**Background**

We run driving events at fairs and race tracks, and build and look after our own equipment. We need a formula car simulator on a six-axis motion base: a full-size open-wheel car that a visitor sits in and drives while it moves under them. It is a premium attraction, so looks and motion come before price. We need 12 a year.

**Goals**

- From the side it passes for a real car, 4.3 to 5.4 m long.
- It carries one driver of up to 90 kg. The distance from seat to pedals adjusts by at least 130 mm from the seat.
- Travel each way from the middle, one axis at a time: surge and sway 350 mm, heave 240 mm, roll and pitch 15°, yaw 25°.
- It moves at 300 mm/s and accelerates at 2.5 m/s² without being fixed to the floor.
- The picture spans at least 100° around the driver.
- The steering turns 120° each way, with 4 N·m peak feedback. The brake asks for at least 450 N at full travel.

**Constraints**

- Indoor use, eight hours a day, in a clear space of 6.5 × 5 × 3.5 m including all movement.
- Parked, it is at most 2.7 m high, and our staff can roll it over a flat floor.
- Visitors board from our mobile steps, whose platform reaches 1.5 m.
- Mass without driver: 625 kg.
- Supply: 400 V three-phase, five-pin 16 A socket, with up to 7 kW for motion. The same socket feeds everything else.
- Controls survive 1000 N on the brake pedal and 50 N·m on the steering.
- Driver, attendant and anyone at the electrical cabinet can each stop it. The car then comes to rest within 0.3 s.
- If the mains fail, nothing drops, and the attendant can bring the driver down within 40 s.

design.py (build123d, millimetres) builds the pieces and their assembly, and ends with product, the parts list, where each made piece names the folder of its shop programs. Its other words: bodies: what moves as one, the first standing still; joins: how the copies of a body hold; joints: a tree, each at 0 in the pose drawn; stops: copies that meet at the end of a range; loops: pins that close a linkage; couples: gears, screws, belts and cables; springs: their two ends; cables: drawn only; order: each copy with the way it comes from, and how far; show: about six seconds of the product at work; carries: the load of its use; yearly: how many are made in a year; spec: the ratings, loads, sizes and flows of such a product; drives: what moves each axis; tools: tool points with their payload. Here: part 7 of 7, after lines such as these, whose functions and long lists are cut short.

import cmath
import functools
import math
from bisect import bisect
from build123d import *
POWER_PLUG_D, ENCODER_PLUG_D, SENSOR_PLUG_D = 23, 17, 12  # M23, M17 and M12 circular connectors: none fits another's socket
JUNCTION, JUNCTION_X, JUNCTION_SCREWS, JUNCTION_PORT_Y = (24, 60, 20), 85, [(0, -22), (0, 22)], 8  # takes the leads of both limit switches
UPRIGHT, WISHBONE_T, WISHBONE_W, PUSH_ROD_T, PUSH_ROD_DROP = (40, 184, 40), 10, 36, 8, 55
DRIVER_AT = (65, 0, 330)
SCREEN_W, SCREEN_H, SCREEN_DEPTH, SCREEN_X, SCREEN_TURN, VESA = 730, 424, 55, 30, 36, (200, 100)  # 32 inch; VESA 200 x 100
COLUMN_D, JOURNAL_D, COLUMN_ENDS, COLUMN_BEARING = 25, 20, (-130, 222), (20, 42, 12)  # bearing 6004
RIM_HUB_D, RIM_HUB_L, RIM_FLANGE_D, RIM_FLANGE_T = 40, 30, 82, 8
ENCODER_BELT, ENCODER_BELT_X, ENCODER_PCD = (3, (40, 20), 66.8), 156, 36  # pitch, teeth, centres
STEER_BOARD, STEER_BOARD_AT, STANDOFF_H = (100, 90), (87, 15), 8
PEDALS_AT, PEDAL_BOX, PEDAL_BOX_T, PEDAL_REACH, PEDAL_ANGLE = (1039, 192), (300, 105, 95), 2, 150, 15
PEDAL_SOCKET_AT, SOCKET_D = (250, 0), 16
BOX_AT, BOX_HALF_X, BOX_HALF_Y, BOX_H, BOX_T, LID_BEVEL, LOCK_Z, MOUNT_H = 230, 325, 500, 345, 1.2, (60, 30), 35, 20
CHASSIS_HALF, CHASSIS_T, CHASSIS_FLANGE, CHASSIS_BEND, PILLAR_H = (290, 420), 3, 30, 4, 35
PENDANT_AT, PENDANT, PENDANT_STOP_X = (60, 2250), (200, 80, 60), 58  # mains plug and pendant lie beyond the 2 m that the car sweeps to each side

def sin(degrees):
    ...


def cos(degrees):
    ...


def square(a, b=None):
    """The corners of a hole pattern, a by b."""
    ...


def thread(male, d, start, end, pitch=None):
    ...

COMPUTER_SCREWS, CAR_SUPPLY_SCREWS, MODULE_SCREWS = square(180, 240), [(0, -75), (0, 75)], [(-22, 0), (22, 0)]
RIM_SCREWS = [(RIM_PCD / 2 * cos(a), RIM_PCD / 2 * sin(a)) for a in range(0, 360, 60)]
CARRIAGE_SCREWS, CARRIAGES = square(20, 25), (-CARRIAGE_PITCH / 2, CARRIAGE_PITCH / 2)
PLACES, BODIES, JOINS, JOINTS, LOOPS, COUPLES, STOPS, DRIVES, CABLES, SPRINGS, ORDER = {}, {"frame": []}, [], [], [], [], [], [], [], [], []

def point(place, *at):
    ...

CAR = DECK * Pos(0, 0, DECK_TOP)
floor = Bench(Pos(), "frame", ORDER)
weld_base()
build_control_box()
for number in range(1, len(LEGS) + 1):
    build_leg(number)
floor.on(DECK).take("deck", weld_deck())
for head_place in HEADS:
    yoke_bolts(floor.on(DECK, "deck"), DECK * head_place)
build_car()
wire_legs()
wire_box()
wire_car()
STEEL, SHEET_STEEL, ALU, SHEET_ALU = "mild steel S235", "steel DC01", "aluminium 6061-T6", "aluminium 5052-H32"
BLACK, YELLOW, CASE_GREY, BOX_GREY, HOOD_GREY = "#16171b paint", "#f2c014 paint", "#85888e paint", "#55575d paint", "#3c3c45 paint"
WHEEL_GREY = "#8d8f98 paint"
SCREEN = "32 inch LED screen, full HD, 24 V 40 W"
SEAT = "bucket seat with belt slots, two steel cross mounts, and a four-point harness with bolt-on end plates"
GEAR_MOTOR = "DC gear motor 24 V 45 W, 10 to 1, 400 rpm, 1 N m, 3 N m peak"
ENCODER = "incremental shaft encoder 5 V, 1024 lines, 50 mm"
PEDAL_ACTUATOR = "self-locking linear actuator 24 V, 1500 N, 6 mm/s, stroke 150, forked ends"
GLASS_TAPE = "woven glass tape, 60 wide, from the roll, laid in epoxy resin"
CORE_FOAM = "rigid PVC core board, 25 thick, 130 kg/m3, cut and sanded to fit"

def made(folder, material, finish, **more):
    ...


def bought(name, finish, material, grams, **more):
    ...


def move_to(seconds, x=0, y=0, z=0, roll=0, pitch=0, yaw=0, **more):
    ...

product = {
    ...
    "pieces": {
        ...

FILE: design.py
        "Motor plug": bought("keyed circular servo power plug, size 23, six poles, 630 V 20 A, with screw ring and cable clamp", "#33353a paint", "zinc", 70, threads=[thread(False, POWER_PLUG_D, (0, 0, 0), (0, 0, 14), 1)]),
        "Encoder plug": bought("keyed circular signal plug, size 17, twelve poles, 60 V 3 A, with screw ring and cable clamp", "#33353a paint", "zinc", 45, threads=[thread(False, ENCODER_PLUG_D, (0, 0, 0), (0, 0, 14), 1)]),
        "Sensor plug": bought("keyed circular sensor plug, size 12, A-coded, four poles, 60 V 4 A, with screw ring and cable clamp", "#33353a paint", "zinc", 22, threads=[thread(False, SENSOR_PLUG_D, (0, 0, 0), (0, 0, 14), 1)]),
        "Sensor junction": bought("two-way sensor junction 24 V with two lead clamps and a four-pole circular socket", "black plastic", "PA6", 35, threads=[thread(True, SENSOR_PLUG_D, *((0, JUNCTION[1] / 2 + y, JUNCTION[2] / 2) for y in (0, 14)), 1)]),
        "Junction screw": {"bought": "ISO4762 M4x30"},
        "Side beam": made("side_beam", STEEL, YELLOW),
        "Taper beam": made("taper_beam", STEEL, YELLOW),
        "Rear beam": made("rear_beam", STEEL, YELLOW),
        "Front beam": made("front_beam", STEEL, YELLOW),
        "Cross beam": made("cross_beam", STEEL, BLACK),
        "Post beam": made("post_beam", STEEL, BLACK),
        "Bracket beam": made("bracket_beam", STEEL, BLACK),
        "Step beam": made("step_beam", STEEL, BLACK),
        "Bracket top": made("bracket_top", STEEL, BLACK),
        "Bracket cheek": made("bracket_cheek", STEEL, BLACK),
        "Bracket sole": made("bracket_sole", STEEL, BLACK),
        "Deck pad": made("deck_pad", STEEL, BLACK),
        "Rear tread": made("rear_tread", SHEET_ALU, "aluminium"),
        "Front tread": made("front_tread", SHEET_ALU, "aluminium"),
        "Tread screw": {"bought": "TAPPING 4.8x13"},
        "Side trim": made("side_trim", "aluminium 6063-T6", "aluminium"),
        "Taper trim": made("taper_trim", "aluminium 6063-T6", "aluminium"),
        "Left engine cover": made("left_engine_cover", "ABS", YELLOW),
        "Right engine cover": made("right_engine_cover", "ABS", YELLOW),
        "Left side pod": made("left_side_pod", "ABS", YELLOW),
        "Right side pod": made("right_side_pod", "ABS", YELLOW),
        "Left tub": made("left_tub", "ABS", YELLOW),
        "Right tub": made("right_tub", "ABS", YELLOW),
        "Scuttle hatch": made("scuttle_hatch", "ABS", YELLOW),
        "Hatch seal": bought("self-adhesive EPDM foam tape, 3 thick and pressed to 2, from the roll", "black rubber", "foam", 10),
        "Hatch insert": {"bought": "INSERT M4x4"},
        "Hatch washer": bought("rubber washer 4.3 x 9 x 1", "black rubber", "rubber EPDM", 0.06),
        "Hatch screw": {"bought": "ISO7380 M4x10"},
        "Floor lap": bought(GLASS_TAPE, "#cfd0b8 plastic", "glass-fibre laminate", 350),
        "Cowl lap": bought(GLASS_TAPE, "#cfd0b8 plastic", "glass-fibre laminate", 37),
        "Scuttle lap": bought(GLASS_TAPE, "#cfd0b8 plastic", "glass-fibre laminate", 100),
        "Left pod lap": bought(GLASS_TAPE, "#cfd0b8 plastic", "glass-fibre laminate", 210),
        "Right pod lap": bought(GLASS_TAPE, "#cfd0b8 plastic", "glass-fibre laminate", 210),
        "Rear packer": bought(CORE_FOAM, "#b9c98a plastic", "expanded PVC", 55),
        "Front packer": bought(CORE_FOAM, "#b9c98a plastic", "expanded PVC", 50),
        "Roll hoop": made("roll_hoop", "ABS", YELLOW),
        "Spine": made("spine", "ABS", YELLOW),
        "Pod mouth": made("pod_mouth", "ABS", YELLOW),
        "Coaming": made("coaming", "ABS", YELLOW),
        "Left vane": made("left_vane", "ABS", YELLOW),
        "Right vane": made("right_vane", "ABS", YELLOW),
        "Main plane": made("main_plane", "ABS", YELLOW),
        "Rear flap": made("rear_flap", "ABS", YELLOW),
        "Front flap": made("front_flap", "ABS", YELLOW),
        "Rear end plate": made("rear_end_plate", "ABS", YELLOW),
        "Front end plate": made("front_end_plate", "ABS", YELLOW),
        "Plate lip": made("plate_lip", "ABS", BLACK),
        "Wing pylon": made("wing_pylon", "ABS", YELLOW),
        "Flap fence": made("flap_fence", "ABS", YELLOW),
        "Tail plate": made("tail_plate", "ABS", BLACK),
        "Inlet screen": made("inlet_screen", "ABS", "black plastic"),
        "Nose": made("nose", "PVC", YELLOW),
        "Rear nose rib": made("rear_nose_rib", ALU, "aluminium"),
        "Front nose rib": made("front_nose_rib", ALU, "aluminium"),
        "Air intake": made("air_intake", "PA12", YELLOW),
        "Head rest": made("head_rest", "PA12", YELLOW),
        "Camera pod": made("camera_pod", "PA12", HOOD_GREY),
        "Mirror": made("mirror", "PA12", YELLOW),
        "Mirror stalk": made("mirror_stalk", ALU, BLACK),
        "Floor": made("floor", "plywood", BLACK),
        "Front plane": made("front_plane", "plywood", BLACK),
        "Wing screw": {"bought": "TAPPING 4.8x32"},
        "Pylon bolt": {"bought": "ISO4762 M6x100"},
        "Rear tyre": made("rear_tyre", "PVC", "#1c1d22 plastic"),
        "Front tyre": made("front_tyre", "PVC", "#1c1d22 plastic"),
        "Wheel rim": made("wheel_rim", SHEET_ALU, WHEEL_GREY),
        "Tyre band": bought("EPDM foam strip 100 x 15, from the roll", "black rubber", "foam", 150),
        "Spoke plate": made("spoke_plate", ALU, WHEEL_GREY),
        "Brake disc": made("brake_disc", SHEET_ALU, BLACK),
        "Rear hub": made("rear_hub", ALU, "aluminium"),
        "Front hub": made("front_hub", ALU, "aluminium"),
        "Hub cone": made("hub_cone", ALU, HOOD_GREY),
        "Rear stud": {"bought": "ROD M20x100"},
        "Front stud": {"bought": "ROD M20x175"},
        "Wheel nut": {"bought": "ISO4032 M20"},
        "Upright": made("upright", ALU, BLACK, threads=[thread(False, 20, (0, -UPRIGHT[2] / 2, 0), (0, UPRIGHT[2] / 2, 0))]),
        "Rear wishbone": made("rear_wishbone", ALU, BLACK),
        "Front wishbone": made("front_wishbone", ALU, BLACK),
        "Rear push rod": made("rear_push_rod", ALU, BLACK),
        "Top wishbone": made("front_wishbone", ALU, YELLOW),
        "Front push rod": made("front_push_rod", ALU, YELLOW),
        "Upright bolt": {"bought": "ISO4762 M8x25"},
        "Wishbone bolt": {"bought": "ISO4762 M6x40"},
        "Push rod bolt": {"bought": "ISO4762 M8x20"},
        "Middle nut": {"bought": "ISO7040 M8"},
        "Cross tube": made("cross_tube", STEEL, BLACK),
        "Hoop tube": made("hoop_tube", STEEL, BLACK),
        "Pedal tube": made("pedal_tube", STEEL, BLACK),
        "Short post": made("short_post", STEEL, BLACK),
        "Tall post": made("tall_post", STEEL, BLACK),
        "Floor rail": made("floor_rail", STEEL, BLACK),
        "Keel rail": made("keel_rail", STEEL, BLACK),
        "Top rail": made("top_rail", STEEL, BLACK),
        "Wing mount": made("wing_mount", STEEL, BLACK),
        "Saddle": made("saddle", STEEL, BLACK),
        "Nose bulkhead": made("nose_bulkhead", STEEL, BLACK),
        "Nose lug": made("nose_lug", STEEL, BLACK),
        "Nose washer": bought("wide steel washer 8.4 x 24 x 2", "zinc steel", "steel", 6),
        "Nose screw": {"bought": "ISO7380 M8x16"},
        "Strut pad": made("strut_pad", STEEL, BLACK),
        "Actuator lug": made("actuator_lug", STEEL, BLACK),
        "Actuator post": made("actuator_post", STEEL, BLACK),
        "Screen post": made("screen_post", STEEL, BLACK),
        "Post plate": made("post_plate", STEEL, BLACK),
        "Post head": made("post_head", STEEL, BLACK),
        "Hood mast": made("hood_mast", STEEL, BLACK),
        "Mast screw": {"bought": "ISO7380 M6x16"},
        "Strut": made("strut", ALU, BLACK),
        "Strut foot": made("strut_foot", ALU, BLACK),
        "Strut stud": {"bought": "ROD M10x30"},
        "Strut bolt": {"bought": "ISO4017 M10x100"},
        "Foot plate": made("foot_plate", SHEET_ALU, "aluminium"),
        "Lead guard": made("lead_guard", SHEET_ALU, BLACK),
        "Tube screw": {"bought": "ISO4762 M6x30"},
        "Foot screw": {"bought": "ISO4762 M6x16"},
        "Plate screw": {"bought": "ISO4762 M6x35"},
        "Small nut": {"bought": "ISO7040 M6"},
        "Rail bolt": {"bought": "ISO4017 M10x140"},
        "Washer": {"bought": "ISO7089 M10"},
        "Small washer": {"bought": "ISO7089 M6"},
        "Saddle screw": {"bought": "ISO4762 M5x16"},
        "Lamp screw": {"bought": "ISO4762 M5x16"},
        "Wide washer": bought("wide steel washer 6.4 x 18 x 1.6", "zinc steel", "steel", 3),
        "Cable clip": bought("nylon P-clip for a bundle of 19 mm", "black plastic", "PA6", 2),
        "Nut plate": made("nut_plate", ALU, "aluminium"),
        "Spar plate": made("spar_plate", ALU, "aluminium"),
        "Beam sleeve": made("beam_sleeve", STEEL, BLACK),
        "Rail sleeve": made("rail_sleeve", STEEL, BLACK),
        "Tube sleeve": made("tube_sleeve", STEEL, BLACK),
        "Tapped sleeve": made("tapped_sleeve", STEEL, BLACK),
        "Small grommet": bought("open rubber grommet for a hole of 12 in a wall of 3", "black rubber", "rubber EPDM", 0.6),
        "Grommet": bought("open rubber grommet for a hole of 24 in a wall of 3", "black rubber", "rubber EPDM", 1.4),
        "Tube grommet": bought("open rubber grommet for a hole of 24 in a wall of 2", "black rubber", "rubber EPDM", 1.3),
        "Large grommet": bought("open rubber grommet for a hole of 50 in a wall of 3", "black rubber", "rubber EPDM", 3),
        "Hood back": made("hood_back", SHEET_ALU, HOOD_GREY),
        "Hood top": made("hood_top", SHEET_ALU, HOOD_GREY),
        "Hood bottom": made("hood_bottom", SHEET_ALU, HOOD_GREY),
        "Screen bracket": made("screen_bracket", SHEET_ALU, "aluminium"),
        "Post bolt": {"bought": "ISO4017 M10x110"},
        "Hood bolt": {"bought": "ISO4017 M10x25"},
        "Large nut": {"bought": "ISO7040 M10"},
        "Screen": bought(SCREEN, "black plastic", "PC-ABS", 3400, threads=[thread(False, 6, (SCREEN_DEPTH, y, z), (SCREEN_DEPTH - 12, y, z)) for y, z in square(*VESA)]),
        "Screen glass": bought(SCREEN, "#39426b plastic", "glass", 800),
        "Seat": bought(SEAT, "#1b1b1e paint", "carbon fibre laminate", 6800),
        "Harness": bought(SEAT, "#b3202a paint", "polyester webbing", 900),
        "Seat post": made("seat_post", ALU, BLACK),
        "Seat bolt": {"bought": "ISO4762 M10x30"},
        "Speaker": bought("satellite loudspeaker 20 W, 4 ohm, 60 mm cube", "black plastic", "ABS", 220, threads=[*(thread(False, 4, (k * 23, k * 23, 0), (k * 23, k * 23, -10)) for k in (-1, 1)), thread(False, 6, (0, -30, -30), (0, -18, -30))]),
        "Speaker screw": {"bought": "ISO4762 M4x12"},
        "Subwoofer": bought("active subwoofer with 5.1 amplifier, 230 V 150 W", "black paint", "MDF", 4000),
        "Socket strip": bought("socket strip 230 V 10 A, five earthed outlets, with fuse", "white plastic", "PC-ABS V0", 350),
        "Rear lamp": bought("LED rain lamp 24 V 3 W", "#c81414 plastic", "PC", 120),
        "Computer tray": made("computer_tray", SHEET_ALU, BLACK),
        "Computer": bought("game computer 230 V 700 W, small case", "#202126 paint", "steel", 5000, threads=[thread(False, 4, (x, y, 0), (x, y, 10)) for x, y in COMPUTER_SCREWS]),
        "Car supply": bought("enclosed power supply 230 V to 24 V, 21 A, 500 W, with fuse and overload cut-out", "aluminium", "aluminium", 900, threads=[thread(False, 4, (x, y, 0), (x, y, 10)) for x, y in CAR_SUPPLY_SCREWS]),
        "Fuse block": bought("blade fuse block 24 V 30 A, four ways: 1 A, 3 A, 5 A and 15 A", "black plastic", "PA6-GF30 V0", 70, threads=[thread(False, 4, (x, y, 0), (x, y, 10)) for x, y in MODULE_SCREWS]),
        "Cockpit relay": bought("safety relay module, coil 24 V, two force-guided contacts in series, 24 V 16 A", "#e8c21a plastic", "PA6-GF30 V0", 120, threads=[thread(False, 4, (x, y, 0), (x, y, 10)) for x, y in MODULE_SCREWS]),
        "Sheet screw": {"bought": "TAPPING 4.8x9.5"},
        "Panel screw": {"bought": "ISO4762 M4x10"},
        "Steering base": made("steering_base", ALU, "aluminium"),
        "Near upright": made("near_upright", ALU, "aluminium"),
        "Far upright": made("far_upright", ALU, "aluminium"),
        "Motor block": made("motor_block", ALU, "aluminium"),
        "Idler block": made("idler_block", ALU, "aluminium"),
        "Steering shaft": made("steering_shaft", "steel C45", "nickel"),
        "Steering cover": made("steering_cover", SHEET_STEEL, BLACK),
        "Cover stud": {"bought": "STUD M5x12"},
        "Wing nut": {"bought": "DIN315 M5"},
        "Dash panel": made("dash_panel", SHEET_ALU, BLACK),
        "Steering board": made("steering_board", "FR4", "green plastic"),
        "Lock pin": bought("hardened dowel pin ISO 8734, 8 m6 x 60", "ground steel", "bearing steel 100Cr6", 24),
        "Stop screw": {"bought": "ISO4762 M8x12"},
        "Upright screw": {"bought": "ISO4762 M5x20"},
        "Face screw": {"bought": "ISO4762 M3x20"},
        "Board screw": {"bought": "ISO4762 M3x6"},
        "Idler screw": {"bought": "ISO4762 M10x20"},
        "Idler clamp screw": {"bought": "ISO4762 M6x25"},
        "Column bearing outer ring": {"bought": "BEARING 6004"},
        "Column bearing inner ring": {"bought": "BEARING 6004"},
        "Idler": {"bought": "BEARING 6200"},
        "Idler spacer": bought("shim ring DIN 988 10 x 16 x 1.5", "bright steel", "steel", 1.4),
        "Gear motor": bought(GEAR_MOTOR, "zinc steel", "steel", 480, threads=[thread(False, 3, (x, y, 0), (x, y, -8)) for x, y in square(22)]),
        "Gear motor shaft": bought(GEAR_MOTOR, "bright steel", "steel", 30),
        "Encoder": bought(ENCODER, "#26272b paint", "aluminium", 150, threads=[thread(False, 3, (ENCODER_PCD / 2 * cos(a), ENCODER_PCD / 2 * sin(a), 0), (ENCODER_PCD / 2 * cos(a), ENCODER_PCD / 2 * sin(a), -8)) for a in (0, 120, 240)]),
        "Encoder shaft": bought(ENCODER, "bright steel", "steel", 14),
        "Column pulley": bought("timing pulley HTD 5M, 30 teeth, 9 mm belt, bore 20, set screw", "aluminium", "aluminium", 60, threads=[thread(False, 4, (0, JOURNAL_D / 2, 17), (0, 17, 17))]),
        "Gear motor pulley": bought("timing pulley HTD 5M, 20 teeth, 9 mm belt, bore 8, set screw", "aluminium", "aluminium", 30, threads=[thread(False, 4, (0, 8 / 2, 17), (0, 11, 17))]),
        "Column count pulley": bought("timing pulley HTD 3M, 40 teeth, 6 mm belt, bore 25, set screw", "aluminium", "aluminium", 28, threads=[thread(False, 4, (0, COLUMN_D / 2, 13), (0, 18.5, 13))]),
        "Encoder pulley": bought("timing pulley HTD 3M, 20 teeth, 6 mm belt, bore 6, set screw", "aluminium", "aluminium", 10, threads=[thread(False, 4, (0, 6 / 2, 13), (0, 8.5, 13))]),
        "Hub set screw": {"bought": "ISO4026 M4x6"},
        "Column set screw": {"bought": "ISO4026 M4x8"},
        "Long set screw": {"bought": "ISO4026 M6x12"},
        "Steering belt": bought("timing belt round-tooth 5 mm, 9 wide, endless, 295 long, 59 teeth", "black rubber", "rubber", 9, flexible=True),
        "Encoder belt": bought("timing belt round-tooth 3 mm, 6 wide, endless, 225 long, 75 teeth", "black rubber", "rubber", 3, flexible=True),
        "Steering rim": bought("formula steering rim 280 mm with paddles, buttons and display, 5 V, six M5 steel inserts on a 70 circle", "#222226 plastic", "PA6-GF30", 1200, threads=[thread(False, 5, (x, y, RIM_FLANGE_T), (x, y, RIM_FLANGE_T + 14)) for x, y in RIM_SCREWS]),
        "Rim hub": made("rim_hub", ALU, "black anodised aluminium"),
        "Hub pin": bought("hardened dowel pin ISO 8734, 8 m6 x 40", "ground steel", "bearing steel 100Cr6", 16),
        "Rim screw": {"bought": "ISO4762 M5x20"},
        "Standoff": bought("brass board pillar M3 x 8 with stud", "brass", "brass", 2, threads=[thread(True, 3, (0, 0, 0), (0, 0, -6)), thread(False, 3, (0, 0, STANDOFF_H), (0, 0, 2))]),
        "Stop button": bought("red mushroom head 40 mm for an emergency stop, 22 mm hole", "#d01818 plastic", "PA6", 30, threads=[thread(True, 22, (0, 0, 0), (0, 0, -14), 1)]),
        "Stop collar": bought("yellow rubber collar for an emergency stop, 22.5 x 44 x 1.5", "#f2c200 plastic", "rubber NBR", 2),
        "Stop gasket": bought("rubber washer 22.5 x 30 x 1.5", "black rubber", "rubber NBR", 0.6),
        "Contact block": bought("contact block with two changeover poles, 24 V 3 A, on a 22 mm collar", "#33353a plastic", "PA6-GF30 V0", 45, threads=[thread(False, 22, (0, 0, 0), (0, 0, 14), 1)]),
        "Pedal switch": bought("selector head, forward - off - back, 22 mm hole", "#1e8c3c plastic", "PA6", 22, threads=[thread(True, 22, (0, 0, 0), (0, 0, -14), 1)]),
        "Pedal box": made("pedal_box", SHEET_STEEL, BLACK),
        "Heel plate": made("heel_plate", SHEET_STEEL, BLACK),
        "Pedal cover": made("pedal_cover", SHEET_STEEL, BLACK),
        "Lead clip": bought("nylon P-clip for a lead of 4 mm", "black plastic", "PA6", 0.5),
        "Clip screw": {"bought": "ISO7380 M4x10"},
        "Clip nut": {"bought": "ISO10511 M4"},
        "Panel socket": bought("keyed circular panel socket M16, four pins", "chrome", "brass", 10, threads=[thread(True, SOCKET_D, (0, 0, a), (0, 0, b), 1) for a, b in ((0, -10), (2, 8))]),
        "Socket nut": bought("brass locknut M16 x 1", "chrome", "brass", 9, threads=[thread(False, SOCKET_D, (0, 0, 0), (0, 0, 6), 1)]),
        "Pedal plug": bought("keyed angled plug M16, four pins, with screw ring and cable clamp", "chrome", "zinc", 22, threads=[thread(False, SOCKET_D, (0, 0, 0), (0, 0, 6), 1)]),
        "Guide foot": made("guide_foot", STEEL, BLACK),
        "Pedal wall": made("pedal_wall", STEEL, BLACK),
        "Spring bridge": made("spring_bridge", STEEL, BLACK),
        "Pedal bush": bought("wrapped composite bush 16 x 18 x 10", "tin-plated steel", "mild steel strip with sintered bronze and PTFE lining", 4),
        "Pedal lever": made("pedal_lever", ALU, BLACK),
        "Pedal pad": made("pedal_pad", "stainless steel 304", "stainless steel"),
        "Throttle pad": made("throttle_pad", "stainless steel 304", "stainless steel"),
        "Pedal axle": made("pedal_axle", "steel C45", "nickel"),
        "Pedal spacer": made("pedal_spacer", "acetal (POM)", "black plastic"),
        "Pedal spring": made("pedal_spring", "spring steel", "blackened steel"),
        "Brake spring": bought("die spring ISO 10243 blue, 32 x 16, free length 64, 99 N/mm", "#2f62b5 paint", "spring steel", 130),
        "Axle screw": {"bought": "ISO4762 M6x12"},
        "Spring seat bolt": {"bought": "ISO4017 M8x25"},
        "Rail screw": {"bought": "ISO4762 M3x8"},
        "Pedal magnet": {"bought": "MAGNET 6x3"},
        "Pedal sensor": bought("field-angle Hall position sensor 5 V, 0.5 to 4.5 V over a taught stroke, in a screw-on case", "black plastic", "PA6", 6, threads=[thread(False, 3, (0, y, 0), (0, y, 8)) for y in (-9, 9)]),
        "Guide rail": bought("miniature profile rail 15, 287 long, holes at 40", "bright steel", "bearing steel", 300),
        "Guide carriage": bought("ball carriage for a miniature profile rail 15, 5.6 kN static", "bright steel", "bearing steel", 60, threads=[thread(False, 3, (x, y, 16), (x, y, 9)) for x, y in CARRIAGE_SCREWS]),
        "Actuator case": bought(PEDAL_ACTUATOR, "aluminium", "aluminium", 850),
        "Actuator rod": bought(PEDAL_ACTUATOR, "bright steel", "aluminium", 200),
        "Box tub": made("box_tub", SHEET_STEEL, BOX_GREY),
        "Box back": made("box_back", SHEET_STEEL, BOX_GREY),
        "Box door": made("box_door", SHEET_STEEL, BOX_GREY),
        "Type plate": made("type_plate", SHEET_ALU, "aluminium"),
        "Box lid": made("box_lid", SHEET_STEEL, BOX_GREY),
        "Chassis plate": made("chassis_plate", SHEET_ALU, "aluminium"),
        "Chassis rail": made("chassis_rail", STEEL, BLACK),
        "Motion board": made("motion_board", "FR4", "green plastic"),
        "Box mount": bought("anti-vibration mount 30 x 20, two M8 studs", "black", "steel and rubber", 45, threads=[thread(True, 8, (0, 0, 0), (0, 0, -12)), thread(True, 8, (0, 0, MOUNT_H), (0, 0, MOUNT_H + 22))]),
        "Chassis pillar": bought("hexagon spacer nut M8, 35 long, threaded right through", "zinc steel", "steel", 28, threads=[thread(False, 8, (0, 0, 0), (0, 0, PILLAR_H))]),
        "Chassis screw": {"bought": "ISO4762 M8x16"},
        "Cable gland": bought("nylon gland M20 for cable of 7 to 13 mm", "black plastic", "PA6", 10, threads=[thread(True, 20, (0, 0, 0), (0, 0, -10), 1.5)]),
        "Gland nut": bought("nylon gland locknut M20", "black plastic", "PA6", 2, threads=[thread(False, 20, (0, 0, 0), (0, 0, 6), 1.5)]),
        "Small gland": bought("nylon gland M12 for cable of 3 to 6 mm", "black plastic", "PA6", 4, threads=[thread(True, 12, (0, 0, 0), (0, 0, -10), 1.5)]),
        "Small gland nut": bought("nylon gland locknut M12", "black plastic", "PA6", 1, threads=[thread(False, 12, (0, 0, 0), (0, 0, 6), 1.5)]),
        "Conduit gland": bought("nylon conduit gland M32 for conduit of 25 mm", "black plastic", "PA6", 25, threads=[thread(True, 32, (0, 0, 0), (0, 0, -10), 1.5)]),
        "Conduit nut": bought("nylon gland locknut M32", "black plastic", "PA6", 4, threads=[thread(False, 32, (0, 0, 0), (0, 0, 6), 1.5)]),
        "Isolator knob": bought("red isolator handle, 22 mm hole", "#d01818 plastic", "PA6", 25, threads=[thread(True, 22, (0, 0, 0), (0, 0, -14), 1)]),
        "Isolator": bought("isolator switch 400 V 25 A, three poles", "#8c8f94 plastic", "PA6-GF30 V0", 130, threads=[thread(False, 22, (0, 0, 0), (0, 0, 14), 1)]),
        "Lock barrel": bought("cabinet lock barrel 19 mm with key", "chrome", "zinc", 25, threads=[thread(True, 19, (0, 0, 0), (0, 0, -14), 1)]),
        "Lock cam": bought("nut and cam of a 19 mm cabinet lock", "zinc steel", "steel", 20, threads=[thread(False, 19, (0, 0, 0), (0, 0, 14), 1)]),
        "Fan": bought("cabinet fan 24 V 5 W, 120 mm", "black plastic", "PBT-GF30 V0", 160),
        "Fan screw": {"bought": "ISO4762 M4x35"},
        "Fan nut": {"bought": "ISO10511 M4"},
        "Servo drive": bought("servo drive 400 V 1 kW, 1.8 A in, 3.5 A out, 10 A peak, with brake output, timed quick stop, safe torque off and a rescue mode on a 48 V link", "#d9dadc plastic", "aluminium", 1500),
        "Mains filter": bought("three-phase mains filter 400 V 16 A", "tin-plated steel", "steel", 800),
        "Braking resistor": bought("braking resistor 50 ohm 300 W with thermal switch", "aluminium", "aluminium", 550),
        "Battery unit": bought("DC buffer unit 24 V 25 A, sealed lead battery 3.4 Ah with charger and fuse", "#33353a paint", "steel", 3400),
        "Mains plug": bought("IEC 60309 plug 400 V 16 A, five pins", "#c81e1e plastic", "PA6", 150),
        "Pendant switch": bought("pendant switch station 24 V on a 10 m lead: two-pole stop contacts, reset key, hold-to-run button", "#e8c21a plastic", "PC-ABS V0", 480, threads=[thread(False, 22, (PENDANT_STOP_X, 0, PENDANT[2]), (PENDANT_STOP_X, 0, PENDANT[2] - 16), 1)]),
        "Gate plug": bought("keyed angled plug M16, four pins, for the lead of the site's gate switch", "chrome", "zinc", 22, threads=[thread(False, SOCKET_D, (0, 0, 0), (0, 0, 6), 1)]),
        "Din rail": bought("top-hat rail 35 x 7.5, 500 long", "zinc steel", "steel", 165),
        "Earth screw": {"bought": "ISO4762 M6x16"},
        "Toothed washer": bought("serrated contact washer DIN 6798 A, 6.4 x 11", "zinc steel", "spring steel", 0.4),
        "Frame earth screw": {"bought": "ISO4762 M6x10"},
        "Earth stud": {"bought": "STUD M6x16"},
        "Earth terminals": bought("rail terminals 4 mm2, two for earth and one for neutral", "#7fae3a plastic", "PA6-GF30 V0", 110),
        "Car breaker": bought("residual-current breaker 230 V 10 A, 30 mA", "#d9dadc plastic", "PA6-GF30 V0", 220),
        "Power supply": bought("rail power supply 230 V to 24 V, 10 A, 240 W", "aluminium", "PA6-GF30 V0", 900),
        "Safety relay": bought("two-channel safety relay 24 V with monitored reset, three instant and three delayed contacts", "#e8c21a plastic", "PA6-GF30 V0", 380),
        "Contactor": bought("contactor 400 V 18 A, coil 24 V", "#55575d plastic", "PA6-GF30 V0", 480),
        "Main breaker": bought("circuit breaker 400 V 16 A, three poles", "#d9dadc plastic", "PA6-GF30 V0", 330),
        "Rescue converter": bought("rail DC converter 24 V to 48 V, 5 A, 240 W, isolated to 4 kV, with remote-on input", "aluminium", "PA6-GF30 V0", 760),
        "Link diode": bought("rail decoupling module, a 1200 V 10 A blocking diode and a 6 A fuse in each pole", "#8c8f94 plastic", "PA6-GF30 V0", 150),
    },
    "bodies": BODIES,
    "joins": JOINS,
    "joints": JOINTS,
    "loops": LOOPS,
    "couples": COUPLES,
    "stops": STOPS,
    "drives": DRIVES,
    "springs": SPRINGS,
    # 400 V, 3 phases, 16 A: plug, isolator, main breaker, filter, both contactors, then from drive to drive. Together they draw 10.7 A at full power (6 x 1.8 A); 3.5 A, and 10 A peak, is what each gives its motor.
    # Legs that sink feed those that rise over the common DC link, and the controller holds the sum to 5 kW, which takes 7.6 A. The braking resistor is on that link; its thermal switch, 4, lies in series with both contactor coils.
    # 230 V, 10 A: car breaker, conduit, socket strip, then computer (700 W), subwoofer (150 W) and car supply (500 W). Neutral runs from its terminal to that breaker and to the box's supply.
    # Earth: from its terminals to a stud each on chassis, tub, door, lid, base frame, deck and computer tray, and in each mains and motor cable.
    # 24 V, 10 A, box: power supply to the fan (0.2 A) and the battery unit (0.5 A to charge). That feeds, with or without mains, the motion board (0.2 A), the drives' logic (6 x 0.3 A), the safety relay with its coils (0.8 A) and through it the brakes (6 x 0.9 A), all 5.
    # 48 V, 5 A, without mains only: battery unit (11 A more) to the rescue converter, and through the link diode onto the drives' DC link, all 5 (2 x 1.5 mm2).
    # 24 V, 21 A, car: car supply to the fuse block, 7 (2 x 2.5 mm2). Its ways: 1 A to the lamp (0.1 A); 3 A to the right screen (1.7 A); 5 A to the middle screen and on to the left one (3.4 A), all 4 (2 x 0.5 mm2);
    # 15 A through the cockpit relay to the steering board, 7, which has 10 A for the steering motor (2.5 A, 7.5 A peak) and 3 A for the pedal actuator (2.5 A).
    # 5 V, 1 A: each board's own converter, for its controller, the steering encoder, the pedal sensors and the rim.
    # Leg motor and brake: its own drive, 11 (4 x 1.5 + 2 x 0.75 mm2), M23 plug. Leg encoder: the same drive, 8, M17 plug. Both limit switches: to the leg's junction, 3, and on to that drive, 5, M12 plug.
    # Steering motor: the H-bridge on the steering board, 5 (2 x 1 mm2). Encoder, pedal sensors and rim: that board's inputs. Pedal actuator: reversed by the pedal switch, 4.
    # Stop buttons on pendant (9), cowl and box (5), and the barrier's gate switch at the box's socket (4): in series, two channels, to the safety relay. Only the pendant's key resets it.
    # Its instant contacts drop the cockpit relay, 4, which cuts steering motor and pedal actuator, and open the drives' common quick stop line, 5, as does any drive whose limit switch trips.
    # All six then ramp from the speed that they have to rest in the same 0.2 s, without the motion board. The legs stay in proportion, so the deck stops along its path, at 2 m/s2 from its top speed.
    # After 0.5 s its delayed contacts open both safe torque off channels and the brakes' 24 V in that same lead, and drop both contactors.
    # Letting the driver down without mains: the pendant's key resets the safety relay, and its button, while held, switches the rescue converter on, 4. A brake opens only once its motor holds.
    # The motion board runs all six legs in step to their parked length, at 20 mm/s at most: in 25 s the deck is low, level and centred, for 0.15 Ah.
    # Fan: on the supply, 4. Speakers: the subwoofer's amplifier, 4. Computer to both boards: RS-485. Motion board to the drives: CAN, 6, screened.
    # On the motion board each bus has a TVS array at its plug, and none of the four plugs fits another's socket.
    "cables": CABLES,
    "tools": [{"on": "Seat-1", "at": point(CAR, *DRIVER_AT), "payload_kg": 90}],
    "carries": [{"on": ["Seat-1"], "newtons": 900}],
    "order": ORDER,
    "show": [move_to(1.2, z=-200, **{"pedal reach": 4}), move_to(1.4, x=-120, z=120, pitch=-9, throttle=PEDAL_ANGLE),
             move_to(1.5, y=140, roll=11, yaw=8, steering=-100, throttle=6), move_to(1.4, y=-140, roll=-11, yaw=-8, steering=100),
             move_to(1, x=160, z=60, pitch=8, steering=0, throttle=0, **{"brake pedal": PEDAL_ANGLE})],
    # Between the limit switches, one axis at a time and each way: surge and sway 400, heave 275, roll and pitch 19 degrees, yaw 28. At 4 m/s2 a leg bears 3.1 kN at most.
    # The controller holds the deck to 400 mm/s and 40 degrees a second.
    # Beyond 300 of surge or sway the controller allows 3 m/s2 unless the base is anchored, as a corner would lift at 3.8.
    # Whatever the legs' lengths between their switches, no cardan joint bends more than 47 degrees; its yokes meet at 66, which no legs on their buffers reach.
    "spec": {"grams": 625000, "volts": 400, "watts": 7000, "loads": [{"joint": "brake pedal", "newtons": 1000}, {"joint": "steering", "newton_metres": 50}]},
}
